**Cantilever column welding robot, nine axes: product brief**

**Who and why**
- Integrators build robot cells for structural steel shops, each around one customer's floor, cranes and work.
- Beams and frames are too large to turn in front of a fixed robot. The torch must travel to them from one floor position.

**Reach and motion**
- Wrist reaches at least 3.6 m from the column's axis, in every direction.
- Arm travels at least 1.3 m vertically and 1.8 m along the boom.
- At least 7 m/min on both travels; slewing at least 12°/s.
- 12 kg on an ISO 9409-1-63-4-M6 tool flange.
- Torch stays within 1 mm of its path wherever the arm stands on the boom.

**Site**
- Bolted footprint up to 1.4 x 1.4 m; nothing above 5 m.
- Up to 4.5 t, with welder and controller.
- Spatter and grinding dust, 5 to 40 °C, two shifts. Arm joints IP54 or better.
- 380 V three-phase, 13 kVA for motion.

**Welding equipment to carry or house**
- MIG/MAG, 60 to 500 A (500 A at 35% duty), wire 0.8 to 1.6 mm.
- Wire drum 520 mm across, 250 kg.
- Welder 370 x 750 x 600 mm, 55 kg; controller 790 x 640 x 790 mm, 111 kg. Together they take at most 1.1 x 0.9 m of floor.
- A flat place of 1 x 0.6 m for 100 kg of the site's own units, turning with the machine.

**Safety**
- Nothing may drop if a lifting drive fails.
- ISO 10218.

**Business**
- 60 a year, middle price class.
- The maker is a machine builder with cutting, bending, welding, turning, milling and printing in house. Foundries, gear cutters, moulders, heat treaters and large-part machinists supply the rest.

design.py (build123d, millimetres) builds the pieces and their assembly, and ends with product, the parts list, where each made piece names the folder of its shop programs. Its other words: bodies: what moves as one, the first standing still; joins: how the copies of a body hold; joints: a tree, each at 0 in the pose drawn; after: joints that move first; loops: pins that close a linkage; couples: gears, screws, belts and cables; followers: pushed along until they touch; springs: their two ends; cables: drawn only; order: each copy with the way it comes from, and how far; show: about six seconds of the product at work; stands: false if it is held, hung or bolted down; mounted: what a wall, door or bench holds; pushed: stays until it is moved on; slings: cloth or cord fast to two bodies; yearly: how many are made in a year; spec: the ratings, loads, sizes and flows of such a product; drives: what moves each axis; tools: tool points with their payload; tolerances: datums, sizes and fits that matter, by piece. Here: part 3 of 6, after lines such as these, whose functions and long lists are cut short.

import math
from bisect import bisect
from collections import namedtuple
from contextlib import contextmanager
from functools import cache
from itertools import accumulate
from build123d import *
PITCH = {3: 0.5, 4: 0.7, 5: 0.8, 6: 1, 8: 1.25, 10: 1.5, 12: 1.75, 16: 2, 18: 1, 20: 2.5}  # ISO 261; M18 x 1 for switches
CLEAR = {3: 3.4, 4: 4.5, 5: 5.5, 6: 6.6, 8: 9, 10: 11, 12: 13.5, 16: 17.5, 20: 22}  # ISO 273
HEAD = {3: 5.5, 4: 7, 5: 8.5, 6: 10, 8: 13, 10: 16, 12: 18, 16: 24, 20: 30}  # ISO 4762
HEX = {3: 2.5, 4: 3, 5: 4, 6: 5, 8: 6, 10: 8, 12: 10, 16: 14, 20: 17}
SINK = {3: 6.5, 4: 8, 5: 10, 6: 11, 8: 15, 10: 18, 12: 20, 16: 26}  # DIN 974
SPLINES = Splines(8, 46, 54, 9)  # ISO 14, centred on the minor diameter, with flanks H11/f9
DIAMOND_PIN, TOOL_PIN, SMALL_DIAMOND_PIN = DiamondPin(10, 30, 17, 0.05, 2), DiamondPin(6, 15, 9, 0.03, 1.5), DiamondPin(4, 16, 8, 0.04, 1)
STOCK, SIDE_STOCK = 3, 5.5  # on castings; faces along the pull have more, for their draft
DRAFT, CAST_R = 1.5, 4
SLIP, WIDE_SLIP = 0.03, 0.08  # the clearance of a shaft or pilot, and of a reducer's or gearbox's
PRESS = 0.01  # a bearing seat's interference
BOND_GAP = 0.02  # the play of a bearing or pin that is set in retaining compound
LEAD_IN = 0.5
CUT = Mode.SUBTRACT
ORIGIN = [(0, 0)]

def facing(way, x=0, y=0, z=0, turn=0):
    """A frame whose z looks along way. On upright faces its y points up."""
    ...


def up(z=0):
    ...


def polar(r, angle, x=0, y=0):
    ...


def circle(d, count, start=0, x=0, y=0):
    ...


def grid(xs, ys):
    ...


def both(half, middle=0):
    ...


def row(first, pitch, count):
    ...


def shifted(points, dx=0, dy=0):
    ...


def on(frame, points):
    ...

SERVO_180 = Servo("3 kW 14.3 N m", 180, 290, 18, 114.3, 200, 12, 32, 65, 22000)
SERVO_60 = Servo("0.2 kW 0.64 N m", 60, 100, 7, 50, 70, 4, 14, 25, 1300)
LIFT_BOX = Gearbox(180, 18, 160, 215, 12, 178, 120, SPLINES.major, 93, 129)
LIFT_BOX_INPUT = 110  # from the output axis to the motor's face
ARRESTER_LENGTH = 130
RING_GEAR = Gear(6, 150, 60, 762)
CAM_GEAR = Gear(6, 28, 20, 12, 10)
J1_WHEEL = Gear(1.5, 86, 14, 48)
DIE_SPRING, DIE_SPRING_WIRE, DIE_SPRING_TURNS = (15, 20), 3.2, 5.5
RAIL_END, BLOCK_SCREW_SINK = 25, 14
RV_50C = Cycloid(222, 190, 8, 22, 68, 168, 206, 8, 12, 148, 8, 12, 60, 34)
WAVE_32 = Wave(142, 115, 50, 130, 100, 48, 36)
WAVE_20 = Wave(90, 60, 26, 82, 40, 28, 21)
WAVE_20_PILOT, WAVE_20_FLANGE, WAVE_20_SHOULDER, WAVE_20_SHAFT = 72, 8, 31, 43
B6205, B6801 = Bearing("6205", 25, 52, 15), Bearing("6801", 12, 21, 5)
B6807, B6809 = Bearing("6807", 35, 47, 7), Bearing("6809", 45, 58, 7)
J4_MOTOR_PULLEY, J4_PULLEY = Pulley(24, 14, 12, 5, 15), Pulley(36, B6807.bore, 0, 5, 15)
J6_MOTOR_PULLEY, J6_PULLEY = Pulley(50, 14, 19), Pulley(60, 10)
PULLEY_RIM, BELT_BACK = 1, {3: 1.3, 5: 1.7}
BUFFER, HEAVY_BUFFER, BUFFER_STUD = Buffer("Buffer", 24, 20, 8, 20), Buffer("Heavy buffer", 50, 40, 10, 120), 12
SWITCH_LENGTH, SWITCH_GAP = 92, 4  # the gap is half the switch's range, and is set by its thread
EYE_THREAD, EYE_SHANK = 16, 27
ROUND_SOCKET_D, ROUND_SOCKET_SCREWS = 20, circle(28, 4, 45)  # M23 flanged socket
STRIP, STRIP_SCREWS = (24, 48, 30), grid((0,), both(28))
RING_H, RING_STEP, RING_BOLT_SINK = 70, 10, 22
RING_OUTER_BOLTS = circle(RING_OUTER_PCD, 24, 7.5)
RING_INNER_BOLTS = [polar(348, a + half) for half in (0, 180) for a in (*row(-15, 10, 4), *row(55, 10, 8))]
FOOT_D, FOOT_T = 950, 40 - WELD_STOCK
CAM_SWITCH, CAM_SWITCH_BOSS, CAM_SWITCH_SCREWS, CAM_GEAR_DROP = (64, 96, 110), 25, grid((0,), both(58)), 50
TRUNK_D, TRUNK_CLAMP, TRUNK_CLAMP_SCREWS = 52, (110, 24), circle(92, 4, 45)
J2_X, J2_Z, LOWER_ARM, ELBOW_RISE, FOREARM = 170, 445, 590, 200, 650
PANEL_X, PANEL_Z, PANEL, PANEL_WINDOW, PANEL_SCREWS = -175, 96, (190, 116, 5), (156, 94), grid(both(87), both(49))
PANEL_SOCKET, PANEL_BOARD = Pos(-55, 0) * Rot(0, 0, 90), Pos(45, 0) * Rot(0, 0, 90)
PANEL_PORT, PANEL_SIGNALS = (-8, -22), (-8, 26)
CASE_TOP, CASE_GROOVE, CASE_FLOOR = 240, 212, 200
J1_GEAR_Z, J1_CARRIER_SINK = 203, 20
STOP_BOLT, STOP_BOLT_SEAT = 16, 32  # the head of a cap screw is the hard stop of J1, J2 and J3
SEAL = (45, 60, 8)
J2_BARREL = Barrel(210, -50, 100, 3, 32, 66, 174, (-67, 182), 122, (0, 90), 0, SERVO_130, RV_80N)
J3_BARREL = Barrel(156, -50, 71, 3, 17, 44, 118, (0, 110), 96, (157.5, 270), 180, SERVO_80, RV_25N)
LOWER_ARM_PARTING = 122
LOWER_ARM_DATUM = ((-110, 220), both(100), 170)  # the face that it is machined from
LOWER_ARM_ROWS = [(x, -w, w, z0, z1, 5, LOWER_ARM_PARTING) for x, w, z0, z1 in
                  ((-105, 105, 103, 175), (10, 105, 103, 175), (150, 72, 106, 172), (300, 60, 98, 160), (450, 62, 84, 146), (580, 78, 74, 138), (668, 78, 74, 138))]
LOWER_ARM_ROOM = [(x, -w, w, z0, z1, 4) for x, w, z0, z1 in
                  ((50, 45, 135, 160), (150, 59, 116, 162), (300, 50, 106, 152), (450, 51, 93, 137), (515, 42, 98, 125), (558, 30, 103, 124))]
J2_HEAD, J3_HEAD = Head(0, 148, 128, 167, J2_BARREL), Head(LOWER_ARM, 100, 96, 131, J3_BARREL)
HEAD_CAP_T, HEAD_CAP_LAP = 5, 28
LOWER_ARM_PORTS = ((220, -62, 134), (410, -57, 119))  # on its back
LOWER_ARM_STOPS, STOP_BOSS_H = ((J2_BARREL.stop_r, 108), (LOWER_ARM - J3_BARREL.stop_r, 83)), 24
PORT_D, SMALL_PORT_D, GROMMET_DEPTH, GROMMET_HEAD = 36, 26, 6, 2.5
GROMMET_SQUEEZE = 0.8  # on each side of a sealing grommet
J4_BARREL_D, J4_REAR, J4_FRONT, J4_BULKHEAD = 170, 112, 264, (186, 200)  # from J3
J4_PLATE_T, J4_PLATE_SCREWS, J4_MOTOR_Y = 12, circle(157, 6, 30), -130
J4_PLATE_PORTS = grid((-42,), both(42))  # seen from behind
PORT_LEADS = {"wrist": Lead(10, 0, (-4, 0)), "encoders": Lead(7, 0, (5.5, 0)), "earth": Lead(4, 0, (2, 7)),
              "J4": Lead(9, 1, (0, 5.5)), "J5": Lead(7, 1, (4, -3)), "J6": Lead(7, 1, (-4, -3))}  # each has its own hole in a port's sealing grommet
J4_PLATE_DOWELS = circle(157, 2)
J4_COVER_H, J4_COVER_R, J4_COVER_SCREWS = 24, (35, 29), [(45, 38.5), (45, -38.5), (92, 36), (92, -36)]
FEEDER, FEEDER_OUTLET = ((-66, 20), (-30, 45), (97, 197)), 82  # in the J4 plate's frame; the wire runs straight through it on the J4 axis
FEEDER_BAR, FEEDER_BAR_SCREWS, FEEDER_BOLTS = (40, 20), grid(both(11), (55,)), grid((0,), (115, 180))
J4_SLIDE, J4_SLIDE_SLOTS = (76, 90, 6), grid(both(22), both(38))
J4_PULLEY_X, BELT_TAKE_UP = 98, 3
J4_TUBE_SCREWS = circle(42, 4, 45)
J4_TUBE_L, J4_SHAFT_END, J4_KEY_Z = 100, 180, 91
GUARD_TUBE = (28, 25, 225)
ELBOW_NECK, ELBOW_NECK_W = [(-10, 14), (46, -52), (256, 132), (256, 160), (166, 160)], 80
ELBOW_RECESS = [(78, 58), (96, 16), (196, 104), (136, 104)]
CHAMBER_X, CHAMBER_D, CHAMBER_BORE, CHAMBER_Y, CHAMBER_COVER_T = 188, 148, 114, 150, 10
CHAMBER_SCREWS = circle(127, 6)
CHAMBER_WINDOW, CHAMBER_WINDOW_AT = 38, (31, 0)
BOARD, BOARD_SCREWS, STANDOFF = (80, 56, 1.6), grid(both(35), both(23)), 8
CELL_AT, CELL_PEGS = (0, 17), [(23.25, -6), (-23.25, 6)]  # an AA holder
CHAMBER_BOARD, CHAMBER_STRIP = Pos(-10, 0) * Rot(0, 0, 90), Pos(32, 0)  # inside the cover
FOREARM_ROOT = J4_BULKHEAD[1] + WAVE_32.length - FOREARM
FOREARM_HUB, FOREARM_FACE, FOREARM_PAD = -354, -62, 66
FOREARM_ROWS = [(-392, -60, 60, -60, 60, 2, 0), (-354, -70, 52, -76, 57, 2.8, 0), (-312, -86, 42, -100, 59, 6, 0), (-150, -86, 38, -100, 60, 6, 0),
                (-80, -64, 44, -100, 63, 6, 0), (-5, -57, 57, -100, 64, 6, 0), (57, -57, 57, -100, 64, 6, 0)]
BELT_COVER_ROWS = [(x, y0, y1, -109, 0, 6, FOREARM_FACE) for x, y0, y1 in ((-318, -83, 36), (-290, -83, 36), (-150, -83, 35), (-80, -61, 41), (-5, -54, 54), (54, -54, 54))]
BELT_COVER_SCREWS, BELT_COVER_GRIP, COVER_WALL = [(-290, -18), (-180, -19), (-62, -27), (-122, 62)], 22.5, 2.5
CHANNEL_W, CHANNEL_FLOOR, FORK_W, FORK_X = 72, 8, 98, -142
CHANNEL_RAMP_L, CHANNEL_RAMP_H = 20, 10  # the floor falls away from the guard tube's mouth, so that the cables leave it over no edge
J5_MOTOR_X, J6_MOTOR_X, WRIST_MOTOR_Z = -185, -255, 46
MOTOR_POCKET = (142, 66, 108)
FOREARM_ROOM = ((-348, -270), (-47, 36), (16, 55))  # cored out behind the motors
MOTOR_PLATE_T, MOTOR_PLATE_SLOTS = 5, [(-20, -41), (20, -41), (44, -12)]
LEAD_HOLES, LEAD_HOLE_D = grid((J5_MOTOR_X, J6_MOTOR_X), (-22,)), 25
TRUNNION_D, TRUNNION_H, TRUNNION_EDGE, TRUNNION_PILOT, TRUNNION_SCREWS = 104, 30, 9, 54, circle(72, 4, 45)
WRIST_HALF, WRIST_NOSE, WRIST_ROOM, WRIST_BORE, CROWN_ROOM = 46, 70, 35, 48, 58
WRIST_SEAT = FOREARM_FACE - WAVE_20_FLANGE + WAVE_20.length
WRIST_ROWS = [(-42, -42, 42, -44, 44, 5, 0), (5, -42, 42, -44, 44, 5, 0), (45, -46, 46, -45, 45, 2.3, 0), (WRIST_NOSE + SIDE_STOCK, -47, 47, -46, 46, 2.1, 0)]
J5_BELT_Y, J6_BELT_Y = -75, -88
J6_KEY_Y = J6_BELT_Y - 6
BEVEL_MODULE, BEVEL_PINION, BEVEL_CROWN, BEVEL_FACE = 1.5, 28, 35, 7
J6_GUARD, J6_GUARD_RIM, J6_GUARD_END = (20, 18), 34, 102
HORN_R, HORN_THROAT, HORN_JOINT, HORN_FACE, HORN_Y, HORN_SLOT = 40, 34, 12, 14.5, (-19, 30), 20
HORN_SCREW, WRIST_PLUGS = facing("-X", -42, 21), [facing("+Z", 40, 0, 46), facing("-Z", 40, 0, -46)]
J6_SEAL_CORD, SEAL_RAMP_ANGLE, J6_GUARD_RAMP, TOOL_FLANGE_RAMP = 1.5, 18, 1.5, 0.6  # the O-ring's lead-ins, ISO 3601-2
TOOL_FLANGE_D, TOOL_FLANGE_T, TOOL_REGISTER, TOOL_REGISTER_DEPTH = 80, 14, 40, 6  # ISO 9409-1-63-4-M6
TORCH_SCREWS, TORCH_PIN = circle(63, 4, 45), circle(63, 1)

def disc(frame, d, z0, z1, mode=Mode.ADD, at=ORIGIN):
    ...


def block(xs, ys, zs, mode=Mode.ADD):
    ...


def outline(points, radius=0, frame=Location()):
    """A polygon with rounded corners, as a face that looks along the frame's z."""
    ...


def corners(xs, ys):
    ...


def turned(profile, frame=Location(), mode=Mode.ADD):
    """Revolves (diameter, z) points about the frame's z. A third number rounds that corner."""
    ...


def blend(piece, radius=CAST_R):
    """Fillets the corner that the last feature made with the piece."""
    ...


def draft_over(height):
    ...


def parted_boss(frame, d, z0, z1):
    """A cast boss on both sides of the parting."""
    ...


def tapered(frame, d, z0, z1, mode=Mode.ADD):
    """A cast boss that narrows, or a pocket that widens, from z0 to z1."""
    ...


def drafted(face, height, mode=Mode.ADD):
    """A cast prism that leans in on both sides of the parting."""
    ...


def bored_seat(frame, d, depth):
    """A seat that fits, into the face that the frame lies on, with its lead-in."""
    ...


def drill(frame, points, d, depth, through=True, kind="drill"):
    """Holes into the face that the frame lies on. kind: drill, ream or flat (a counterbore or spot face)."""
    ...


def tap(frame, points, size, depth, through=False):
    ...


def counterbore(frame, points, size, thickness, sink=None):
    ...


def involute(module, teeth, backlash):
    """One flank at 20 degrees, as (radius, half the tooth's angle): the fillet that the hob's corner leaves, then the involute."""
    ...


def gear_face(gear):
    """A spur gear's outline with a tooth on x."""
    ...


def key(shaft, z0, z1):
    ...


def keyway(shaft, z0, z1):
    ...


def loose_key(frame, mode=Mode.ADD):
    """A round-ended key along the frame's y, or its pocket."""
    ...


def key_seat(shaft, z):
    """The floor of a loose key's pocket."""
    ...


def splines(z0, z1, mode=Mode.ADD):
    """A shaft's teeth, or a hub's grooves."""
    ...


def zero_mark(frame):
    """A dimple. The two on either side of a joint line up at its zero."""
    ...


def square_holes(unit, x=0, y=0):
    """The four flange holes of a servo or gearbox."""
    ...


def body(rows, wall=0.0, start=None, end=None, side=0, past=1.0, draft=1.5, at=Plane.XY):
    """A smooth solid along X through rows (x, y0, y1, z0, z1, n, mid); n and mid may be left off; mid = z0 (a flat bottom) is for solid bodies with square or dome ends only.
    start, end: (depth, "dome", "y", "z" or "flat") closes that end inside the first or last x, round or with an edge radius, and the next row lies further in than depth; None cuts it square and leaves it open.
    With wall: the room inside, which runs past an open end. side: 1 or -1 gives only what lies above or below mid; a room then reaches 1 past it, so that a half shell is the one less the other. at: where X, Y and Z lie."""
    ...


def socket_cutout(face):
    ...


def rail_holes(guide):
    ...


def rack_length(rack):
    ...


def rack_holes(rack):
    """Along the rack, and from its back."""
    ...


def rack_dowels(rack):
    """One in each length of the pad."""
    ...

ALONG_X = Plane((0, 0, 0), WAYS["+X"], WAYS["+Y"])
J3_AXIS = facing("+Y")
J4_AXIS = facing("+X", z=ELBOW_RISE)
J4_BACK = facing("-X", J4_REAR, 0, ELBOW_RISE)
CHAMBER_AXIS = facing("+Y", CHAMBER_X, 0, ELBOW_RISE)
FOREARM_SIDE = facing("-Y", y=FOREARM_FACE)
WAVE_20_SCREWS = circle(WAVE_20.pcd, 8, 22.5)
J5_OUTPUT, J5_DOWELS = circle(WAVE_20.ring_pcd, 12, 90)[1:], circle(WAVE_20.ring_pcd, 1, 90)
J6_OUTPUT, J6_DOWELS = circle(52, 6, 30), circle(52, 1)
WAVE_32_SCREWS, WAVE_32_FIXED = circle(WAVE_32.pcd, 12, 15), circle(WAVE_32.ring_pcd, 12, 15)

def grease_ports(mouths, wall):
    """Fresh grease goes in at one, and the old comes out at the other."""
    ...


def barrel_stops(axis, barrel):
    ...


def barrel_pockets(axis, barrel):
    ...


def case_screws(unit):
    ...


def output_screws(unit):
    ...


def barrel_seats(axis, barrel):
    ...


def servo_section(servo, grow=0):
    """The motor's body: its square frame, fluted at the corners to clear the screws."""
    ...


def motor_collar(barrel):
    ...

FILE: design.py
def make_j2_motor_collar():
    with BuildPart() as collar:
        motor_collar(J2_BARREL)
    return collar.part


def make_j3_motor_collar():
    with BuildPart() as collar:
        motor_collar(J3_BARREL)
    return collar.part


def lower_arm_skin():
    """x runs from J2 to J3, z along their axes."""
    return body(LOWER_ARM_ROWS, start=(LOWER_ARM_ROWS[0][2], "z"), end=(LOWER_ARM_ROWS[-1][2], "z"))


def lower_arm_cores():
    with BuildPart() as core:
        add(body(LOWER_ARM_ROOM))
        for x, z in LOWER_ARM_STOPS:
            turned([(0, z), (STOP_BOLT_SEAT + 16, z), (STOP_BOLT_SEAT, z + STOP_BOSS_H, CAST_R), (0, z + STOP_BOSS_H)], Pos(x, 0), CUT)
        for head in (J2_HEAD, J3_HEAD):
            floor, top = head.floor + STOCK, head.cap_seat + 50
            turned([(0, floor), (head.pocket + 2, floor, 3), (head.pocket + 2 - draft_over(top - floor), top), (0, top)], Pos(head.x, 0))
        for x, y, z in LOWER_ARM_PORTS:
            turned([(0, -22), (PORT_D, -22), (PORT_D, 0), (PORT_D + 8, 0), (PORT_D + 8, 8), (0, 8)], facing("-Y", x, y, z))
            drafted(outline(corners(both(26, x), (y - 40, y - 0.2)), CAST_R, up(LOWER_ARM_PARTING)), 78)
    return [core.part]


def cap_screws(head):
    return circle(head.pocket + HEAD_CAP_LAP / 2, 4, 45)


def head_seat(head):
    return head.barrel.seat + head.barrel.unit.length


def make_lower_arm():
    with BuildPart() as arm:
        add(lower_arm_skin())
        add(lower_arm_cores(), mode=CUT)
        block(*LOWER_ARM_DATUM[:2], (LOWER_ARM_DATUM[2], 190), CUT)
        for head in (J2_HEAD, J3_HEAD):
            axis, unit = Pos(head.x, 0), head.barrel.unit
            disc(axis, unit.output, 60, head_seat(head), CUT)
            disc(axis, head.pocket - 6, head.floor, 190, CUT)
            disc(axis, head.pocket + HEAD_CAP_LAP + 1, head.cap_seat, 190, CUT)
            drill(axis * up(head.floor) * Rot(0, 0, -90), output_screws(unit), CLEAR[unit.out_screw], head.floor - head_seat(head))
            tap(axis * up(head.cap_seat), cap_screws(head), 5, 9)
            drill(axis * up(head.cap_seat), circle(head.pocket + 16, 2, 90), CLEAR[6], head.cap_seat - head_seat(head) + 8)  # hold it on the mill
            zero_mark(Pos(head.x, 0) * Rot(0, 0, head.barrel.mark) * facing("+Y", 0, head.barrel.d / 2, head_seat(head) + 12))
        for x, z in LOWER_ARM_STOPS:
            drill(facing("-Z", x, 0, z - 5), ORIGIN, STOP_BOLT_SEAT, 5, False, "flat")
            tap(facing("-Z", x, 0, z), ORIGIN, STOP_BOLT, STOP_BOSS_H, through=True)
        tap(Pos(J3_HEAD.x, 0, J3_HEAD.floor), ORIGIN, 5, 8)  # for the earth lug
    return arm.part


def head_cap(head):
    disc(up(), head.pocket + HEAD_CAP_LAP, 0, HEAD_CAP_T)
    drill(up(HEAD_CAP_T), cap_screws(head), CLEAR[5], HEAD_CAP_T)


def make_j2_cap():
    with BuildPart() as cap:
        head_cap(J2_HEAD)
    return cap.part


def make_j3_cap():
    with BuildPart() as cap:
        head_cap(J3_HEAD)
    return cap.part


def elbow_skin():
    j4_barrel = J4_AXIS * Rot(0, 0, 90), J4_BARREL_D, J4_REAR - SIDE_STOCK, J4_FRONT + SIDE_STOCK
    with BuildPart() as neck:
        drafted(outline(ELBOW_NECK, 12, facing("-Y")), ELBOW_NECK_W)
        fillet(neck.faces().filter_by(Axis.Y).edges(), 8)
    with BuildPart() as recesses:
        extrude(outline(ELBOW_RECESS, 9, facing("-Y", y=-ELBOW_NECK_W / 2)), ELBOW_NECK_W / 2 - 8, dir=(0, 1, 0), taper=3)
        fillet(recesses.edges().group_by(Axis.Y)[-1], CAST_R)
        mirror(about=Plane.XZ)
    with BuildPart() as chamber:
        tapered(CHAMBER_AXIS, CHAMBER_BORE, CHAMBER_Y + 2 * STOCK, 30)
        disc(*j4_barrel, CUT)
        blend(chamber)
    with BuildPart() as skin:
        disc(*j4_barrel)
        tapered(CHAMBER_AXIS, CHAMBER_D, 0, CHAMBER_Y + STOCK)
        blend(skin, 5)
        add(neck)
        blend(skin, 5)
        parted_boss(J3_AXIS, J3_BARREL.d, J3_BARREL.back - STOCK, J3_BARREL.front)
        blend(skin, 8)
        barrel_stops(J3_AXIS, J3_BARREL)
        add([recesses.part, chamber.part], mode=CUT)
        barrel_pockets(J3_AXIS, J3_BARREL)
    return skin.part


def elbow_cores():
    back, front = J4_BULKHEAD[0] - STOCK, J4_BULKHEAD[1] + 5
    with BuildPart() as core:
        turned([(0, 70), (144, 84), (144, back, CAST_R), (56, back), (56, front), (148, front, CAST_R), (148, 300), (0, 316)], J4_AXIS)
    return [core.part]


def make_elbow():
    with BuildPart() as elbow:
        add(elbow_skin())
        add(elbow_cores(), mode=CUT)
        barrel_seats(J3_AXIS, J3_BARREL)
        disc(J4_AXIS, J4_BARREL_D + 4, J4_REAR - 30, J4_REAR, CUT)
        disc(J4_AXIS, J4_BARREL_D + 4, J4_FRONT, J4_FRONT + 10, CUT)
        disc(J4_AXIS, WAVE_32.ring + 1, J4_REAR, J4_BULKHEAD[0], CUT)
        disc(J4_AXIS, WAVE_32.ring, J4_BULKHEAD[1], J4_FRONT, CUT)
        drill(J4_AXIS * up(J4_BULKHEAD[1]), WAVE_32_FIXED, CLEAR[5], J4_BULKHEAD[1] - J4_BULKHEAD[0] + STOCK)
        tap(J4_BACK, J4_PLATE_SCREWS, 5, 15)
        drill(J4_BACK, J4_PLATE_DOWELS, 4, 9, False, "ream")
        zero_mark(facing("+Z", J4_FRONT - 6, 0, ELBOW_RISE + J4_BARREL_D / 2))
        tap(CHAMBER_AXIS * up(CHAMBER_Y), CHAMBER_SCREWS, 4, 12)
        disc(CHAMBER_AXIS, CHAMBER_D, CHAMBER_Y, CHAMBER_Y + 10, CUT)
        disc(CHAMBER_AXIS, CHAMBER_WINDOW, 60, 100, CUT, [CHAMBER_WINDOW_AT])
    return elbow.part


def make_chamber_cover():
    with BuildPart() as cover:
        disc(up(), CHAMBER_D + 2, 0, CHAMBER_COVER_T)
        drill(up(CHAMBER_COVER_T), CHAMBER_SCREWS, CLEAR[4], CHAMBER_COVER_T)
        tap(facing("-Z") * CHAMBER_BOARD, BOARD_SCREWS, 3, 7)
        tap(facing("-Z") * CHAMBER_STRIP, STRIP_SCREWS, 3, 7)
    return cover.part


def belt_outline(r0, r1, centres):
    """Two circles, at the origin and at centres along x, and their tangents."""
    lean = math.degrees(math.acos((r0 - r1) / centres))
    a, b, c, d = polar(r0, lean), polar(r0, -lean), polar(r1, -lean, centres), polar(r1, lean, centres)
    return Face(Wire([Edge.make_three_point_arc(a, (-r0, 0), b), Edge.make_line(b, c), Edge.make_three_point_arc(c, (centres + r1, 0), d), Edge.make_line(d, a)]))


def make_j4_motor_plate():
    with BuildPart() as plate:
        with BuildSketch():
            Circle(J4_BARREL_D / 2)
            with Locations((-J4_MOTOR_Y - 25, 0)):
                RectangleRounded(140, 90, 8)
        extrude(amount=J4_PLATE_T)
        back = up(J4_PLATE_T)
        disc(up(), B6807.outer - 4, 0, J4_PLATE_T, CUT)
        bored_seat(facing("-Z"), B6807.outer - PRESS, B6807.width)
        disc(Pos(-J4_MOTOR_Y, 0), SERVO_60.pilot + 0.5, 0, J4_PLATE_T, CUT)
        disc(up(), SMALL_PORT_D, 0, J4_PLATE_T, CUT, J4_PLATE_PORTS)
        drill(back, J4_PLATE_SCREWS, CLEAR[5], J4_PLATE_T)
        drill(back, FEEDER_BAR_SCREWS, CLEAR[8], J4_PLATE_T)
        drill(facing("-Z"), J4_PLATE_DOWELS, 4, J4_PLATE_T, kind="ream")
        tap(back, shifted(J4_SLIDE_SLOTS, -J4_MOTOR_Y) + J4_COVER_SCREWS, 4, J4_PLATE_T, through=True)
    return plate.part


def make_feeder_bracket():  # in the J4 plate's frame
    (width, t), seat = FEEDER_BAR, FEEDER[1][1]
    with BuildPart() as bracket:
        block(both(width / 2), (seat, seat + t), (J4_PLATE_T, FEEDER[2][1]))
        tap(facing("-Z", z=J4_PLATE_T, turn=180), FEEDER_BAR_SCREWS, 8, 20)
        drill(facing("+Y", y=seat + t), FEEDER_BOLTS, CLEAR[8], t)
    return bracket.part


def motor_slide(shape, slots, t):
    """Carries a 60 mm servo. Its slots tension the belt."""
    with BuildSketch() as plan:
        add(outline(shape, 5))
        Circle(SERVO_60.pilot / 2 + 0.2, mode=CUT)
        with Locations(*slots):
            SlotCenterToCenter(BELT_TAKE_UP, CLEAR[4], mode=CUT)
    extrude(plan.sketch, t)
    tap(up(t), square_holes(SERVO_60), 4, t, through=True)


def make_j4_motor_slide():
    length, width, t = J4_SLIDE
    with BuildPart() as slide:
        motor_slide(corners(both(length / 2), both(width / 2)), J4_SLIDE_SLOTS, t)
    return slide.part


def make_j4_belt_cover():
    with BuildPart() as cover:
        extrude(belt_outline(*J4_COVER_R, -J4_MOTOR_Y), J4_COVER_H, dir=(0, 0, 1))
        fillet(cover.edges().group_by(Axis.Z)[-1], 4)
        disc(up(), 14, 0, 8, at=J4_COVER_SCREWS)
        extrude(belt_outline(*(r - COVER_WALL for r in J4_COVER_R), -J4_MOTOR_Y), J4_COVER_H - COVER_WALL, dir=(0, 0, 1), mode=CUT)
        disc(up(), GUARD_TUBE[0] + 2, 0, J4_COVER_H, CUT)
        disc(up(), CLEAR[4], 0, 8, CUT, J4_COVER_SCREWS)
    return cover.part


def j4_tube_profile():
    """A spigot in the wave generator's bore, the flange, then the seats of bearing and pulley."""
    seat, d, spigot = J4_SHAFT_END - J4_REAR, B6807.bore, WAVE_32.bore - PRESS
    return [(30, -4), (spigot - 1, -4), (spigot, LEAD_IN - 4), (spigot, 0), (50, 0), (50, 5), (d + 1, 5), (d + 1, seat), (d + PRESS, seat), (d + PRESS, seat + 8), (d - SLIP, seat + 9),
            (d - SLIP, J4_TUBE_L - LEAD_IN), (d - 1, J4_TUBE_L), (30, J4_TUBE_L)]


def make_j4_input_tube():
    with BuildPart() as tube:
        turned(j4_tube_profile())
        drill(facing("-Z"), J4_TUBE_SCREWS, CLEAR[3], 5)
        loose_key(key_seat(J4_PULLEY.bore, J4_KEY_Z), CUT)
    return tube.part


def make_j4_guard_tube():
    with BuildPart() as tube:
        turned(corners(GUARD_TUBE[1::-1], (0, GUARD_TUBE[2])))
    return tube.part


def forearm_skin():
    with BuildPart() as skin:
        add(body(FOREARM_ROWS, end=(FOREARM_ROWS[-1][2], "z"), at=ALONG_X))
        block((-420, 80), (-120, FOREARM_FACE - STOCK), both(120), CUT)
        turned([(0, FOREARM_ROOT - SIDE_STOCK), (WAVE_32.outer, FOREARM_ROOT - SIDE_STOCK), (WAVE_32.outer, FOREARM_ROOT + 16), (126, FOREARM_ROOT + 19), (90, FOREARM_ROOT + 30), (0, FOREARM_ROOT + 30)], facing("+X"))
        tapered(facing("+Y"), TRUNNION_D + 3, 0, FOREARM_PAD + STOCK)
    return skin.part

def forearm_cores():
    plan = [(FOREARM_HUB - 20, CHANNEL_W / 2), (FORK_X - 50, CHANNEL_W / 2), (FORK_X - 10, FORK_W / 2), (140, FORK_W / 2)]
    ramp = [(FOREARM_HUB + CHANNEL_RAMP_L, CHANNEL_FLOOR), (FOREARM_HUB, CHANNEL_FLOOR + CHANNEL_RAMP_H)]
    with BuildPart() as fork:
        drafted(outline([(FOREARM_HUB, -105), (100, -105), (100, 120), (FORK_X, 120), (FORK_X, CHANNEL_FLOOR), *ramp], 6, facing("-Y")), FORK_W + 10)
        extrude(outline(plan + [(x, -y) for x, y in plan[::-1]], 15), 150, both=True, mode=Mode.INTERSECT)
    length, height, depth = MOTOR_POCKET
    with BuildPart() as pocket:
        mouth = corners(both(length / 2, (J5_MOTOR_X + J6_MOTOR_X) / 2), both(height / 2, WRIST_MOTOR_Z))
        block(*FOREARM_ROOM)
        fillet(pocket.edges(), 12)
        extrude(outline(mouth, 12, FOREARM_SIDE * up(STOCK)), -depth - STOCK)
        fillet(pocket.edges().group_by(Axis.Y)[-1], 2)
        extrude(outline(mouth, 12, FOREARM_SIDE * up(STOCK)), 70, taper=DRAFT)
    return [fork.part, pocket.part]


MOTOR_PLATE_SCREWS = shifted(MOTOR_PLATE_SLOTS, J5_MOTOR_X, WRIST_MOTOR_Z) + [(J6_MOTOR_X - x, WRIST_MOTOR_Z + z) for x, z in MOTOR_PLATE_SLOTS]


def make_forearm():
    with BuildPart() as forearm:
        add(forearm_skin())
        add(forearm_cores(), mode=CUT)
        root, pad = facing("-X", FOREARM_ROOT), facing("+Y", y=FOREARM_PAD)
        block((FOREARM_ROOT + 22, 80), (-120, FOREARM_FACE), both(120), CUT)
        disc(root, 160, 0, 10, CUT)
        bored_seat(root, WAVE_32.ring_pcd, 4)
        bored_seat(root * up(-4), GUARD_TUBE[0] + 0.1, FOREARM_HUB - FOREARM_ROOT - 2)
        tap(root, WAVE_32_SCREWS, 5, 11)
        disc(pad, TRUNNION_D + 10, 0, 10, CUT)
        bored_seat(pad, TRUNNION_PILOT, 25)
        tap(pad, TRUNNION_SCREWS, 5, 12)
        bored_seat(FOREARM_SIDE, WAVE_20_PILOT, 20)
        tap(FOREARM_SIDE, WAVE_20_SCREWS, 3, 9)
        tap(FOREARM_SIDE, MOTOR_PLATE_SCREWS + BELT_COVER_SCREWS, 4, 9)
        drill(facing("-Z", z=CHANNEL_FLOOR - 1), LEAD_HOLES, LEAD_HOLE_D, 8)
        zero_mark(facing("+Z", FOREARM_HUB, 0, -FOREARM_ROWS[1][1]))
        zero_mark(facing("+X", FOREARM_ROWS[-1][0] - 2, FORK_W / 2 + 4))
    return forearm.part


def make_wrist_motor_plate():
    with BuildPart() as plate:
        motor_slide([(-34, -48), (34, -48), (52, -22), (52, -2), (34, 31), (-34, 31)], MOTOR_PLATE_SLOTS, MOTOR_PLATE_T)
    return plate.part


def make_wrist_belt_cover():
    ends = dict(start=(20, "z"), end=(BELT_COVER_ROWS[-1][2], "z"), side=-1, at=ALONG_X)
    with BuildPart() as cover:
        add(body(BELT_COVER_ROWS, **ends))
        with BuildPart(mode=CUT):
            add(body(BELT_COVER_ROWS, COVER_WALL, **ends))
            disc(FOREARM_SIDE, 12, -5, 60, CUT, BELT_COVER_SCREWS)
        disc(FOREARM_SIDE, CLEAR[4], 0, 60, CUT, BELT_COVER_SCREWS)
        disc(FOREARM_SIDE, SINK[4], BELT_COVER_GRIP, 60, CUT, BELT_COVER_SCREWS)
    return cover.part


def trunnion_profile():
    shoulder = WRIST_HALF - FOREARM_PAD
    tip, stub, pilot = shoulder - B6205.width, B6205.bore + 0.01, TRUNNION_PILOT - SLIP
    return [(0, tip), (stub - 1, tip), (stub, tip + 1), (stub, shoulder), (31, shoulder), (31, -15), (pilot - 1, -15), (pilot, -14), (pilot, 0),
            (TRUNNION_D, 0), (TRUNNION_D, TRUNNION_H), (0, TRUNNION_H)]


def make_wrist_trunnion():
    with BuildPart() as trunnion:
        turned(trunnion_profile())
        fillet(trunnion.edges().filter_by(GeomType.CIRCLE).sort_by(Axis.Z)[-1], TRUNNION_EDGE)
        counterbore(up(TRUNNION_H), TRUNNION_SCREWS, 5, TRUNNION_H, 10)
    return trunnion.part


def wrist_skin():
    with BuildPart() as skin:
        add(body(WRIST_ROWS, start=(WRIST_ROWS[0][2], "z"), at=ALONG_X))
        parted_boss(facing("+Y"), 72, *both(WRIST_HALF + 2))
        blend(skin, 2.5)
    return skin.part


def wrist_cores():
    room, floor, back = CROWN_ROOM - 2 * STOCK, HORN_FACE + STOCK, HORN_THROAT - HORN_R
    half = [(-70, 66), (back, 66), (back, 40), (10, 12)]
    with BuildPart() as core:
        turned([(0, -10), (26, -10), (30, floor), (room, floor, CAST_R), (room, 105), (0, 112)], facing("+X"))
        drafted(outline(half + [(x, -z) for x, z in half[::-1]], 18, facing("-Y")), HORN_SLOT + 2)  # the torch cable swings in this slot, whose ends carry on the horn's curve
    return [core.part]


def make_wrist():
    with BuildPart() as wrist:
        add(wrist_skin())
        add(wrist_cores(), mode=CUT)
        nose, driven, idle = facing("+X", WRIST_NOSE), facing("-Y"), facing("+Y")
        disc(nose, 120, 0, 10, CUT)
        bored_seat(nose, WAVE_20.ring, 4)
        tap(nose, WAVE_20_SCREWS, 3, 9)
        for side in (driven, idle):
            disc(side, 80, WRIST_HALF, WRIST_HALF + 5, CUT)
        bored_seat(idle * up(WRIST_HALF), B6205.outer + BOND_GAP, B6205.width)
        disc(idle, WRIST_BORE, -WRIST_ROOM, WRIST_HALF, CUT)
        disc(facing("+X"), CROWN_ROOM, HORN_FACE, WRIST_NOSE, CUT)
        bored_seat(driven * up(WRIST_HALF), WAVE_20.ring, WRIST_HALF + WRIST_SEAT)
        bored_seat(idle * up(-WRIST_ROOM), B6801.outer - PRESS, B6801.width)
        disc(driven, B6801.outer - 3, 0, WRIST_HALF, CUT)
        drill(driven * up(-WRIST_SEAT), J5_OUTPUT, CLEAR[4], -WRIST_SEAT - WRIST_ROOM)
        drill(driven * up(-WRIST_SEAT), J5_DOWELS, 4, -WRIST_SEAT - WRIST_ROOM, kind="ream")
        tap(HORN_SCREW, ORIGIN, 5, 19, through=True)
        grease_ports(WRIST_PLUGS, 19)
        zero_mark(facing("+Y", WRIST_NOSE - 6, WRIST_HALF))
    return wrist.part


def horn_room(axis, width):
    """Cuts the trumpet in which the torch cable bends."""
    r = HORN_R + J6_GUARD[1] / 2
    with BuildPart(mode=Mode.PRIVATE) as room:
        disc(axis, 2 * WRIST_HALF, -WRIST_HALF, HORN_THROAT)
        with Locations(axis * up(HORN_THROAT)):
            Torus(r, HORN_R, mode=CUT)
        block(both(r), both(width / 2), both(r), Mode.INTERSECT)
    add(room.part, mode=CUT)


def make_cable_horn():
    with BuildPart() as horn:
        disc(facing("+Y"), WRIST_BORE - 0.2, *HORN_Y)
        block((HORN_FACE, WRIST_HALF), HORN_Y, both(WRIST_HALF), CUT)
        disc(facing("+X"), J6_GUARD_RIM + 0.2, HORN_JOINT, HORN_FACE, CUT)
        disc(HORN_SCREW, 5.2, -27, 0, CUT)
        horn_room(facing("+X"), HORN_SLOT)
    return horn.part


def seal_ramp(length):
    """What a lead-in for an O-ring changes a diameter by. Its edges are polished round."""
    return 2 * length * math.tan(math.radians(SEAL_RAMP_ANGLE))


def j6_guard_profile(gap=0):
    rim, d = J6_GUARD_RIM + gap, J6_GUARD[0] + gap
    return [(rim, HORN_JOINT), (rim, HORN_FACE), (d, HORN_THROAT), (d, J6_GUARD_END - J6_GUARD_RAMP), (d - seal_ramp(J6_GUARD_RAMP), J6_GUARD_END)]


def make_j6_guard_tube():
    with BuildPart() as tube:
        turned([(J6_GUARD[1], HORN_JOINT), *j6_guard_profile(), (J6_GUARD[1], J6_GUARD_END)])
        horn_room(up(), 2 * J6_GUARD_RIM)
    return tube.part


def tool_flange_profile():
    top, d, floor, seal = TOOL_FLANGE_T, TOOL_FLANGE_D, TOOL_FLANGE_T - TOOL_REGISTER_DEPTH, J6_GUARD[0] + 1.8 * J6_SEAL_CORD
    return [(WAVE_20.bore, 2), (seal, 2), (seal, TOOL_FLANGE_RAMP), (seal + seal_ramp(TOOL_FLANGE_RAMP), 0), (WAVE_20.ring, 0), (WAVE_20.ring, -1.5), (WAVE_20.ring + 1, -2),
            (d - 1, -2), (d, -1.5), (d, top - 1), (d - 2, top), (TOOL_REGISTER + 1, top), (TOOL_REGISTER, top - LEAD_IN), (TOOL_REGISTER, floor), (WAVE_20.bore, floor)]


def make_tool_flange():
    top = TOOL_FLANGE_T
    with BuildPart() as flange:
        turned(tool_flange_profile())
        counterbore(up(top), J6_OUTPUT, 4, top, 7)
        drill(facing("-Z", turn=180), J6_DOWELS, 4, top, kind="ream")
        tap(up(top), TORCH_SCREWS, 6, 9.5)
        drill(up(top), TORCH_PIN, TOOL_PIN.d, TOOL_PIN.shank + 0.5, False, "ream")
        zero_mark(facing("+X", TOOL_FLANGE_D / 2, 0, 3))
    return flange.part


def make_arm_panel():
    width, height, t = PANEL
    with BuildPart() as panel:
        extrude(outline(corners(both(width / 2), both(height / 2)), 6), t)
        socket_cutout(up(t) * PANEL_SOCKET)
        disc(up(), PORT_D, 0, t, CUT, [PANEL_PORT])
        disc(up(), ROUND_SOCKET_D + 0.5, 0, t, CUT, [PANEL_SIGNALS])
        tap(up(t), shifted(ROUND_SOCKET_SCREWS, *PANEL_SIGNALS), 3, t, through=True)
        drill(up(t), PANEL_SCREWS, CLEAR[5], t)
        tap(up(t) * PANEL_BOARD, BOARD_SCREWS, 3, t, through=True)
    return panel.part


def bare_board():
    extrude(outline(corners(both(BOARD[0] / 2), both(BOARD[1] / 2))), BOARD[2])
    disc(up(), 3.2, 0, BOARD[2], CUT, BOARD_SCREWS)


def make_battery_board():  # keeps the six encoders counting with the power off
    with BuildPart() as board:
        bare_board()
        disc(Pos(*CELL_AT), 2.65, 0, BOARD[2], CUT, CELL_PEGS)
    return board.part


def make_brake_board():  # shares 24 V for the brakes, and the encoder bus, among J4, J5 and J6
    with BuildPart() as board:
        bare_board()
    return board.part


# ================================================================ bought parts

def screw_size(name):
    return tuple(int(v) for v in name.split()[1].lstrip("M").split("x"))


@cache
def make_screw(name):
    """ISO 4762 cap, ISO 7380 button, ISO 10642 countersunk and ISO 4026 set screws."""
    standard, (d, length) = name.split()[0], screw_size(name)
    head, top, socket = {"ISO4762": ([(d, 0), (HEAD[d], 0), (HEAD[d], d)], d, HEX[d]),
                         "ISO7380": ([(d, 0), (1.75 * d, 0), (1.75 * d, 0.12 * d), (0.85 * d, 0.55 * d)], 0.55 * d, 0.62 * d),
                         "ISO10642": ([(d, -0.62 * d), (2.24 * d, 0)], 0, 0.6 * d),
                         "ISO4026": ([(d, 0)], 0, 0.5 * d)}[standard]
    with BuildPart() as screw:
        turned([(0, -length), (d, -length), *head, (0, top)])
        extrude(outline(circle(socket / math.cos(math.pi / 6), 6), frame=up(top)), -0.4 * d, mode=CUT)
    return screw.part


def make_loose_key():
    with BuildPart() as piece:
        loose_key(up())
    return piece.part


def make_die_spring():
    (d, length), wire = DIE_SPRING, DIE_SPRING_WIRE
    pitch, r = length / DIE_SPRING_TURNS, (d - wire) / 2
    with BuildPart() as spring:
        sweep(outline(corners(both(wire / 2, r), both(wire / 2)), frame=facing("-Y")), Edge.make_helix(pitch, length, r), is_frenet=True)
        block(both(d), both(d), (0, length), Mode.INTERSECT)
    return spring.part


def make_dowel(name):
    d, length = screw_size(name)
    with BuildPart() as pin:
        turned([(0, 0), (0.8 * d, 0), (d, 0.1 * d), (d, length - 0.1 * d), (0.8 * d, length), (0, length)])
    return pin.part


def make_diamond_pin(size):
    """A round shank, and a head that bears along y and is relieved along x."""
    d, head, tip = size.d - BOND_GAP, size.d - size.play, 0.1 * size.d
    half = [(size.land / 2, -head / 2), (0.35 * d, 0), (size.land / 2, head / 2)]
    with BuildPart() as pin:
        turned([(0, 0), (d - 2 * tip, 0), (d, tip), (d, size.shank), (head, size.shank), (head, size.length - tip), (d - 2 * tip, size.length), (0, size.length)])
        with BuildSketch(Plane.XY.offset(size.shank)):
            Circle(d)
            Polygon(*half, *((-x, -y) for x, y in half), align=None, mode=CUT)
        extrude(amount=size.length - size.shank, mode=CUT)
    return pin.part


def threads(frame, points, d, depth, male=False):
    return [{"male": male, "d": d, "pitch": PITCH[d], "from": tuple(p.position), "to": tuple((p * up(-depth)).position)} for p in on(frame, points)]


def servo_cap(servo):
    return servo.frame / 10 + 26


def servo_plug(servo):
    """The mouth of the motor's keyed plug."""
    return facing("+X", servo.frame / 2 + 12 * (servo == SERVO_180), 0, servo_cap(servo) / 2 - servo.length)


def rotor_profile(servo, gap=0):
    """Shaft, code disc, brake disc and magnets, from the encoder to the shaft's end."""
    back, f, shaft = servo_cap(servo) - servo.length, servo.frame, servo.shaft - SLIP + gap / 10
    discs = [(0.4 * f, back - 11, back - 9), (0.62 * f, back + 10, back + 14), (0.46 * f, back * 0.66, -servo.flange - 8)]
    points = [p for d, a, b in discs for p in ((shaft, a - gap), (d + 2 * gap, a - gap), (d + 2 * gap, b + gap), (shaft, b + gap))]
    return [(0, points[0][1]), *points[1:], (shaft, servo.reach), (0, servo.reach)]


@cache
def make_servo_case(servo):
    """Stator, brake and encoder housing. The flange's face is z = 0, the plug looks along +x."""
    back, f = servo_cap(servo) - servo.length, servo.frame
    with BuildPart() as case:
        with BuildSketch():
            Rectangle(f, f)
            Circle(servo.pcd / 2 + servo.screw + 1.5, mode=Mode.INTERSECT)
        extrude(amount=-servo.flange)
        disc(up(), servo.pilot - SLIP, 0, 5 if f > 100 else 3)
        if servo == SERVO_180:
            disc(up(), 168, back, 0)
            extrude(outline(corners(both(f / 2), both(f / 2)), 20, up(-servo.length)), 55)
            disc(up(), 20, -servo.length, -servo.length + 55, CUT, square_holes(servo))
        else:
            extrude(servo_section(servo), back)
            turned([(0, -servo.length), (0.76 * f, -servo.length), (0.86 * f, 5 - servo.length), (0.9 * f, back), (0, back)])
        disc(servo_plug(servo), min(f / 5, 26), -f / 4, 0)
        turned(rotor_profile(servo, 0.6), mode=CUT)
        disc(up(), CLEAR[servo.screw], -servo.flange, 0, CUT, square_holes(servo))
    return case.part


@cache
def make_servo_rotor(servo):
    with BuildPart() as rotor:
        turned(rotor_profile(servo))
        key(servo.shaft, 8, servo.reach - 1)
        disc(up(servo.reach), 5, -14, 0, CUT)
    return rotor.part


def gearbox_carrier(box, gap=0):
    """The output shaft's profile from the planet carrier to the pinion's shoulder."""
    return [(0, -75 - gap), (0.7 * box.barrel + 2 * gap, -75 - gap), (0.7 * box.barrel + 2 * gap, gap - 35), (box.shaft + 10 + gap / 10, gap - 35), (box.shaft + 10 + gap / 10, box.shoulder)]


def gearbox_front(box, length):
    """Flange, pilot, bearing nose and barrel. The flange's face is z = 0."""
    extrude(outline(corners(both(box.frame / 2), both(box.frame / 2)), 10), -box.flange)
    turned([(0, -length), (box.barrel - 8, -length), (box.barrel, 4 - length), (box.barrel, 0), (box.pilot - WIDE_SLIP, 0), (box.pilot - WIDE_SLIP, 11), (box.pilot - 2, 12),
            (box.nose, 12), (box.nose, box.shoulder - 8), (0, box.shoulder - 8)])
    turned([*gearbox_carrier(box, 0.6), (0, box.shoulder)], mode=CUT)
    disc(up(), CLEAR[box.screw], -box.flange, 0, CUT, square_holes(box))


def gearbox_input(box):
    """The frame of the motor's flange."""
    return facing("+X", -LIFT_BOX_INPUT, 0, -box.length) if box == LIFT_BOX else up(-box.length)


def sun_profile(box, servo, gap=0):
    """Clamping hub and sun shaft, up to the planet carrier."""
    hub, end = servo.shaft + 14 + 2 * gap, servo.reach + 5 + gap
    if box == LIFT_BOX:
        return [(0, 7 - gap), (hub, 7 - gap), (hub, end - 2 * gap), (107.4 + 2 * gap, end - 2 * gap), (107.4 + 2 * gap, end + 8), (0, end + 8)]
    return [(0, 7 - gap), (hub, 7 - gap), (hub, end), (20 + gap / 10, end), (20 + gap / 10, box.length - 75.3 + gap), (0, box.length - 75.3 + gap)]


def make_gearbox_case(box, servo):
    inlet = gearbox_input(box)
    with BuildPart() as case:
        gearbox_front(box, box.length + 70 if box == LIFT_BOX else box.length - 20)
        disc(inlet, min(servo.frame, 100), 0, 50)
        extrude(outline(corners(both(servo.frame / 2), both(servo.frame / 2)), 12, inlet), 20)
        disc(inlet, servo.pilot, 0, 6.5, CUT)
        turned(sun_profile(box, servo, 0.6), inlet, CUT)
        disc(inlet, servo.screw, 0, 20, CUT, square_holes(servo))
    return case.part


def make_gearbox_sun(box, servo):
    with BuildPart() as sun:
        turned(sun_profile(box, servo))
        disc(up(), servo.shaft, 0, servo.reach, CUT)
        keyway(servo.shaft, 0, servo.reach)
    return sun.part


def shaft_end(box, gear):
    return box.shoulder + gear.width + gear.hub - 1


def make_gearbox_shaft(box, gear):
    end = shaft_end(box, gear)
    with BuildPart() as shaft:
        turned([*gearbox_carrier(box), (gear.bore - SLIP, box.shoulder), (gear.bore - SLIP, end - 1), (gear.bore - 2, end), (0, end)])
        if gear.bore == SPLINES.minor:
            splines(box.shoulder, end - 1)
        else:
            key(box.shaft, box.shoulder + 2, end - 2)
        disc(up(end), 10, -26, 0, CUT)
    return shaft.part


def make_cam_switch():
    """A worm gear and two cams in a box. Its seat is z = 0, and its shaft looks along +z."""
    width, length, height = CAM_SWITCH
    with BuildPart() as switch:
        extrude(outline(corners(both(width / 2), both(length / 2 + 20)), 6), -6)
        extrude(outline(corners(both(width / 2), both(length / 2)), 8), -height)
        disc(up(), CAM_SWITCH_BOSS - 0.1, 0, FOOT_T)
        disc(up(), CAM_GEAR.bore + SLIP, -40, FOOT_T, CUT)
        disc(up(), 21, -30.2, -9.8, CUT)
        disc(up(), CLEAR[6], -6, 0, CUT, CAM_SWITCH_SCREWS)
    return switch.part


CAM_GEAR_SCREW = facing("-X", 1 - CAM_GEAR.bore / 2, 0, -CAM_GEAR.hub / 2)


def make_cam_switch_shaft():
    end = CAM_GEAR_DROP + CAM_GEAR.width
    with BuildPart() as shaft:
        disc(up(), CAM_GEAR.bore - SLIP, -39, end)
        disc(up(), 20, -30, -10)
        block((-CAM_GEAR.bore, 1 - CAM_GEAR.bore / 2), both(CAM_GEAR.bore), (CAM_GEAR_DROP - CAM_GEAR.hub, end), CUT)
    return shaft.part


def make_cam_switch_gear():
    with BuildPart() as gear:
        extrude(gear_face(CAM_GEAR), CAM_GEAR.width, dir=(0, 0, 1))
        disc(up(), CAM_GEAR.bore + 12, -CAM_GEAR.hub, 0)
        disc(up(), CAM_GEAR.bore, -CAM_GEAR.hub, CAM_GEAR.width, CUT)
        disc(CAM_GEAR_SCREW, 4, 0, 8, CUT)
    return gear.part


def make_rack(rack):
    """Along x with its back on y = 0 and its teeth toward +y."""
    pitch, slope, length = math.pi * rack.module, math.tan(math.radians(20)), rack_length(rack)
    at_tip, at_root = pitch / 4 + rack.module * slope, pitch / 4 - 1.25 * rack.module * slope
    root = rack.side - 2.25 * rack.module
    gaps = [p for x in row(pitch / 2, pitch, rack.teeth) for p in ((x - at_tip, rack.side), (x - at_root, root), (x + at_root, root), (x + at_tip, rack.side))]
    with BuildPart() as bar:
        block((0, length), (0, root - 1), (0, rack.side))
        disc(up(), CLEAR[8], 0, rack.side, CUT, rack_holes(rack))
        disc(up(), 8, 0, rack.side, CUT, rack_dowels(rack))
        extrude(outline([(0, root - 1), (0, rack.side), *gaps, (length, rack.side), (length, root - 1)]), rack.side)
    return bar.part


def make_arrester_case():
    with BuildPart() as case:
        gearbox_front(LIFT_BOX, ARRESTER_LENGTH)
    return case.part


def cycloid_carrier(unit, gap=0):
    """The carrier's rim, with the two angular-contact races and the lobed discs between them."""
    rim, back = unit.output - WIDE_SLIP + gap, 2 - unit.spigot
    return [(0, back - 30 * gap), (rim, back - 30 * gap), (rim, 2 - gap), (rim + 8, 6 - gap), (rim + 8, unit.flange - 4 + gap), (rim, unit.flange + gap),
            (rim, unit.length - 1), (rim - 2, unit.length), (0, unit.length)]


def make_cycloid_case(unit):
    """The pin ring. Its seat is z = 0, and the output looks along +z."""
    pilot, groove = unit.pilot - WIDE_SLIP, -unit.spigot / 2
    with BuildPart() as case:
        turned([(0, -unit.spigot), (pilot - 2, -unit.spigot), (pilot, 1 - unit.spigot), (pilot, groove - 1.4), (o_ring_bore(unit), groove - 1.4), (o_ring_bore(unit), groove + 1.4),
                (pilot, groove + 1.4), (pilot, 0), (unit.outer, 0), (unit.outer, unit.flange), (pilot, unit.flange), (pilot, unit.length - 9), (0, unit.length - 9)])
        turned(cycloid_carrier(unit, 0.1), mode=CUT)
        disc(up(), unit.screw if unit == RV_50C else CLEAR[unit.screw], 0, unit.flange, CUT, case_screws(unit))
    return case.part


def make_cycloid_output(unit):
    back, cranks = 2 - unit.spigot, circle(unit.sun + unit.planet + 1, 3, 90)
    with BuildPart() as output:
        turned(cycloid_carrier(unit))
        disc(up(), unit.planet, back - 11, back - 4, at=cranks)  # the crank gears' teeth
        disc(up(), 14, back - 12, back, at=cranks)
        disc(up(unit.length), 0.4 * unit.planet, -5, 0, CUT, circle(0.6 * unit.out_pcd + 2, 3, 90))
        if unit == RV_50C:
            disc(up(), J1_WHEEL.bore, back, unit.length, CUT)
            disc(up(), unit.sun + 0.1, back, 4.5, CUT)
            counterbore(facing("-Z", z=back), output_screws(unit), unit.out_screw, unit.length - back, J1_CARRIER_SINK)
        else:
            disc(up(), unit.sun + 2, back, unit.length, CUT)
            disc(up(unit.length), unit.out_screw, -20, 0, CUT, output_screws(unit))
    return output.part


def make_cycloid_input(barrel):
    servo = barrel.servo
    with BuildPart() as gear:
        turned([(servo.shaft, 7), (barrel.unit.sun, 7), (barrel.unit.sun, servo.reach + 9), (CLEAR[5], servo.reach + 9), (CLEAR[5], servo.reach), (servo.shaft, servo.reach)])
        keyway(servo.shaft, 7, servo.reach)
    return gear.part


def make_j1_centre_gear():
    with BuildPart() as gear:
        seat, top = 2 * B6809.width, CASE_TOP + 4 - J1_GEAR_Z
        extrude(gear_face(J1_WHEEL), J1_WHEEL.width, dir=(0, 0, 1))
        turned([(0, 0), (72, 0), (72, seat + 3), (RV_50C.sun, seat + 3), (RV_50C.sun, top), (0, top)])
        turned([(0, 0), (B6809.outer - PRESS, 0), (B6809.outer - PRESS, seat), (52, seat), (52, seat + 3), (J1_WHEEL.bore, seat + 3), (J1_WHEEL.bore, top), (0, top)], mode=CUT)
    return gear.part


def o_ring_bore(unit):
    return unit.pilot - 3.3


def make_o_ring(bore, cord=2):
    with BuildPart() as ring:
        Torus((bore + cord) / 2, cord / 2)
    return ring.part


def make_ring(profile, holes=(), d=0, z0=0, z1=0):
    """A bought part that is a turned profile with one circle of holes."""
    with BuildPart() as ring:
        turned(profile)
        if holes:
            disc(up(), d, z0, z1, CUT, holes)
    return ring.part


# Strain-wave units with their crossed-roller bearings, as (diameter, z)
WAVE_32_SPLINE = [(48.1, 0), (WAVE_32.ring - 1, 0), (WAVE_32.ring - SLIP, LEAD_IN), (WAVE_32.ring - SLIP, 32), (100, 32), (108, 37), (100, 42), (82, 42), (82, 8), (48.1, 8)]
WAVE_32_FLANGE = [(WAVE_32.outer, 34), (WAVE_32.outer, 50), (100 - SLIP, 50), (100 - SLIP, 53), (36, 53), (36, 44.5), (82, 44.5), (82, 42.5), (100, 42.5), (108.4, 37), (103.6, 34)]
WAVE_32_GENERATOR = [(36, -20), (48, -20), (48, 10), (80, 10), (80, 24), (48, 24), (48, 44), (36, 44)]
WAVE_20_CASE = [(60.1, 4), (WAVE_20_PILOT - SLIP, 4), (WAVE_20_PILOT - SLIP, 18), (WAVE_20.outer, 18), (WAVE_20.outer, 26), (60 - SLIP, 26), (60 - SLIP, 29), (31.1, 29), (31.1, 24),
                (50, 24), (50, 12.5), (60.1, 12.5), (60.1, 11.1), (66.2, 8), (60.1, 4.9)]
WAVE_20_RING = [(21, 0), (60 - SLIP, 0), (60 - SLIP, 5), (66, 8), (60 - SLIP, 11), (60 - SLIP, 12), (21, 12)]
WAVE_20_GENERATOR = [(WAVE_20.bore + SLIP, 12.3), (49, 12.3), (49, 23), (31 - SLIP, 23), (31 - SLIP, WAVE_20_SHOULDER), (WAVE_20.shaft - SLIP, WAVE_20_SHOULDER),
                     (WAVE_20.shaft - SLIP, WAVE_20_SHAFT), (WAVE_20.bore + SLIP, WAVE_20_SHAFT)]
SHAFT_SEAL = [(SEAL[0] + 3, 0), (SEAL[1], 0), (SEAL[1], SEAL[2]), (SEAL[1] - 3, SEAL[2]), (SEAL[1] - 3, 2), (SEAL[0] + 5, 2), (SEAL[0] + 3, 7), (SEAL[0] - 0.4, 6)]
SWITCH = [(0, -SWITCH_LENGTH), (12, -SWITCH_LENGTH), (12, 8 - SWITCH_LENGTH), (18, 8 - SWITCH_LENGTH), (18, 0), (0, 0)]
WASHER_16, WASHER_8 = corners((17, 30), (0, 3)), corners((8.4, 16), (0, 1.6))  # ISO 7089
EDGE_BUSH = [(GUARD_TUBE[0] - 0.4, -4), (33, -4), (33, 5), (31, 5), (GUARD_TUBE[1], 1), (GUARD_TUBE[1], 0), (GUARD_TUBE[0] - 0.4, 0)]
SPACER_BOLT = [(0, -5), (3, -5), (3, 0), (6, 0), (6, STANDOFF), (3, STANDOFF), (3, 2), (0, 2)]


def make_wave_20_output(screw_holes, dowels):
    with BuildPart() as ring:
        turned(WAVE_20_RING)
        disc(up(), 4, 0, 10, CUT, screw_holes)
        disc(up(), 4 + PRESS, 0, 8, CUT, dowels)
    return ring.part


def make_wave_20_generator():
    with BuildPart() as generator:
        key(WAVE_20.shaft, WAVE_20_SHOULDER, WAVE_20_SHAFT - 1)
        disc(up(), WAVE_20.shaft - 2, 0, WAVE_20_SHAFT, CUT)
        turned(WAVE_20_GENERATOR)
    return generator.part


def make_buffer(size):
    return make_ring([(0, -BUFFER_STUD), (size.stud, -BUFFER_STUD), (size.stud, 0), (size.d, 0), (size.d, size.length - 2), (size.d - 4, size.length), (0, size.length)])


def make_trunk_clamp():
    d, t = TRUNK_CLAMP
    return make_ring([(TRUNK_D, 0), (d, 0), (d, 6), (76, 6), (72, t), (TRUNK_D + 6, t), (TRUNK_D, t - 6)], TRUNK_CLAMP_SCREWS, CLEAR[6], 0, 6)


def make_grommet(d):
    return make_ring([(d - 4, -GROMMET_DEPTH), (d + 0.4, -GROMMET_DEPTH), (d + 0.4, 0), (d + 6, 0), (d + 5, GROMMET_HEAD), (d - 4, GROMMET_HEAD)])


def make_sealing_grommet(port):  # its holes are drawn as the leads stretch them
    free = SMALL_PORT_D + 2 * GROMMET_SQUEEZE
    with BuildPart() as grommet:
        add(make_grommet(SMALL_PORT_D))
        turned([(0, -GROMMET_DEPTH), (SMALL_PORT_D, -GROMMET_DEPTH), (free, -GROMMET_DEPTH / 2), (free, GROMMET_HEAD), (0, GROMMET_HEAD)])
        for lead in PORT_LEADS.values():
            if lead.port == port:
                disc(up(), lead.d, -GROMMET_DEPTH, GROMMET_HEAD, CUT, [lead.at])
    return grommet.part


def make_bearing_ring(bearing, inner):
    split = bearing.bore + 0.32 * (bearing.outer - bearing.bore)
    return make_ring(corners((bearing.bore, split) if inner else (split + 0.1, bearing.outer), (0, bearing.width)))


def pulley_radius(pulley):
    return pulley.pitch * (pulley.teeth / (2 * math.pi) - 0.12)


def pulley_width(pulley):
    return pulley.belt + 2 * PULLEY_RIM


def set_screw_frame(pulley):
    """At the bore, opposite the key, looking outward along the set screw."""
    return facing("-X", -pulley.bore / 2, 0, -pulley.hub / 2 if pulley.hub else pulley_width(pulley) / 2)


@cache
def make_pulley(pulley):
    r, width = pulley_radius(pulley), pulley_width(pulley)
    with BuildPart() as wheel:
        with BuildSketch():
            Circle(r)
            with PolarLocations(r - 0.1 * pulley.pitch, pulley.teeth):
                Circle(0.3 * pulley.pitch, mode=CUT)
        extrude(amount=width)
        for z in (0, width - 0.8):
            disc(up(z), 2 * r + 4, 0, 0.8)
        if pulley.hub:
            disc(up(), pulley.bore + 12, -pulley.hub, 0)
        keyway(pulley.bore, -pulley.hub, width)
        disc(up(), pulley.bore, -pulley.hub, width, CUT)
        disc(set_screw_frame(pulley), 4, -1, r, CUT)
    return wheel.part


def make_belt(driven, driver, centres):
    with BuildPart() as belt:
        for back, mode in ((BELT_BACK[driven.pitch], Mode.ADD), (0, CUT)):
            extrude(up(PULLEY_RIM) * belt_outline(pulley_radius(driven) + back, pulley_radius(driver) + back, centres), driven.belt, dir=(0, 0, 1), mode=mode)
    return belt.part


def bevel_teeth(teeth, mate, behind, first=0):
    """A straight bevel gear whose cone has its apex at the origin. behind: the rest of its profile; first: the angle of its first tooth."""
    cone, slant = math.atan2(teeth, mate), BEVEL_MODULE * math.hypot(teeth, mate) / 2
    virtual, toe = teeth / math.cos(cone), 1 - BEVEL_FACE / slant

    def heel(height, across=0):
        return Vector(slant * math.sin(cone) + height * math.cos(cone), across, slant * math.cos(cone) - height * math.sin(cone))

    flank = [polar(r, half, -BEVEL_MODULE * virtual / 2) for r, half in involute(BEVEL_MODULE, virtual, 0.1)[::2]]
    flank = [(flank[0][0] - 0.5, flank[0][1]), *flank]
    rim = [heel(h, -w) for h, w in flank] + [heel(h, w) for h, w in flank[::-1]]
    tooth = Solid.make_loft([Wire.make_polygon([p * f for p in rim]) for f in (toe, 1)], ruled=True)
    root = heel(-1.25 * BEVEL_MODULE)
    inner, outer = root * (toe - 0.02), root * 1.02
    turned([(0, inner.Z), (2 * inner.X, inner.Z), (2 * outer.X, outer.Z), (2 * outer.X, outer.Z + 2), *behind])
    add([Rot(0, 0, angle) * tooth for angle in row(first, 360 / teeth, teeth)])


def make_bevel_pinion():
    end, journal, seat = pulley_width(J6_PULLEY) + 2 - J6_BELT_Y, B6801.bore + PRESS, J6_PULLEY.bore - PRESS
    with BuildPart() as gear:
        bevel_teeth(BEVEL_PINION, BEVEL_CROWN, [(14.5, 30), (14.5, WRIST_ROOM), (journal, WRIST_ROOM), (journal, -J6_BELT_Y), (seat, -J6_BELT_Y), (seat, end), (0, end)])
        loose_key(key_seat(J6_PULLEY.bore, -J6_KEY_Y), CUT)
    return gear.part


CROWN_SEAT = WRIST_NOSE + WAVE_20.length - WAVE_20_SHAFT
CROWN_SCREW = facing("-X", -WAVE_20.shaft / 2, 0, CROWN_SEAT + 6)


def make_bevel_crown():
    with BuildPart() as gear:
        bevel_teeth(BEVEL_CROWN, BEVEL_PINION, [(40, 28), (40, CROWN_SEAT + 12), (0, CROWN_SEAT + 12)], 180 / BEVEL_CROWN)
        turned([(0, HORN_JOINT), *j6_guard_profile(2), (0, J6_GUARD_END)], mode=CUT)
        disc(up(CROWN_SEAT), WAVE_20.shaft, 0, 12, CUT)
        keyway(WAVE_20.shaft, CROWN_SEAT, CROWN_SEAT + 12)
        disc(CROWN_SCREW, 4, -1, 10, CUT)
    return gear.part


def make_slew_ring_outer():
    with BuildPart() as ring:
        turned(corners((RING_GEAR.bore, 868), (0, RING_H)))
        with Locations(up((RING_H + RING_STEP) / 2)):
            Torus(RING_GEAR.bore / 2 - 2, 12.55, mode=CUT)
        counterbore(up(RING_H), RING_OUTER_BOLTS, 16, RING_H, RING_BOLT_SINK)
        rim = Face(gear_face(RING_GEAR).outer_wire(), [Wire.make_circle(430)])
        extrude(up(RING_STEP) * rim, RING_GEAR.width, dir=(0, 0, 1))
    return ring.part


def make_slew_ring_inner():
    with BuildPart() as ring:
        turned(corners((655, RING_GEAR.bore - 2), (RING_STEP, RING_H + RING_STEP)))
        with Locations(up((RING_H + RING_STEP) / 2)):
            Torus(RING_GEAR.bore / 2 - 2, 12.5)  # the row of balls
        disc(up(RING_H + RING_STEP), 16, -34, 0, CUT, RING_INNER_BOLTS)
    return ring.part


def rail_section(guide, gap=0):
    w, h = guide.width / 2 + gap, guide.height + gap
    half = [(w, 0), (w, 0.3 * h), (w - 5, 0.45 * h), (w - 5, 0.6 * h - gap), (w, 0.75 * h - gap), (w, 0.9 * h), (w - 3, h)]
    return outline(half + [(-y, z) for y, z in half[::-1]], frame=facing("+X"))


def rail_length(guide):
    return rail_holes(guide)[-1] + RAIL_END


def make_rail(guide):
    with BuildPart() as rail:
        extrude(rail_section(guide), rail_length(guide))
        counterbore(up(guide.height), grid(rail_holes(guide), (0,)), guide.screw, guide.height, guide.sink)
    return rail.part


def make_guide_block(guide):
    with BuildPart() as runner:
        block(both(guide.block_length * 0.38), both(guide.block_width / 2), (9, guide.total))
        block(both(guide.block_length / 2), both(guide.block_width / 2 - 1), (10, guide.total - 2))
        extrude(rail_section(guide, 0.05), guide.block_length, both=True, mode=CUT)
        disc(up(guide.total), guide.block_screw, -guide.thread, 0, CUT, guide.holes)
    return runner.part


def make_eye_bolt():
    with BuildPart() as eye:
        turned([(0, -EYE_SHANK), (EYE_THREAD, -EYE_SHANK), (EYE_THREAD, 0), (35, 0), (35, 5), (20, 12), (0, 12)])
        with Locations(facing("-Y", z=32)):
            Torus(24.5, 7)
    return eye.part
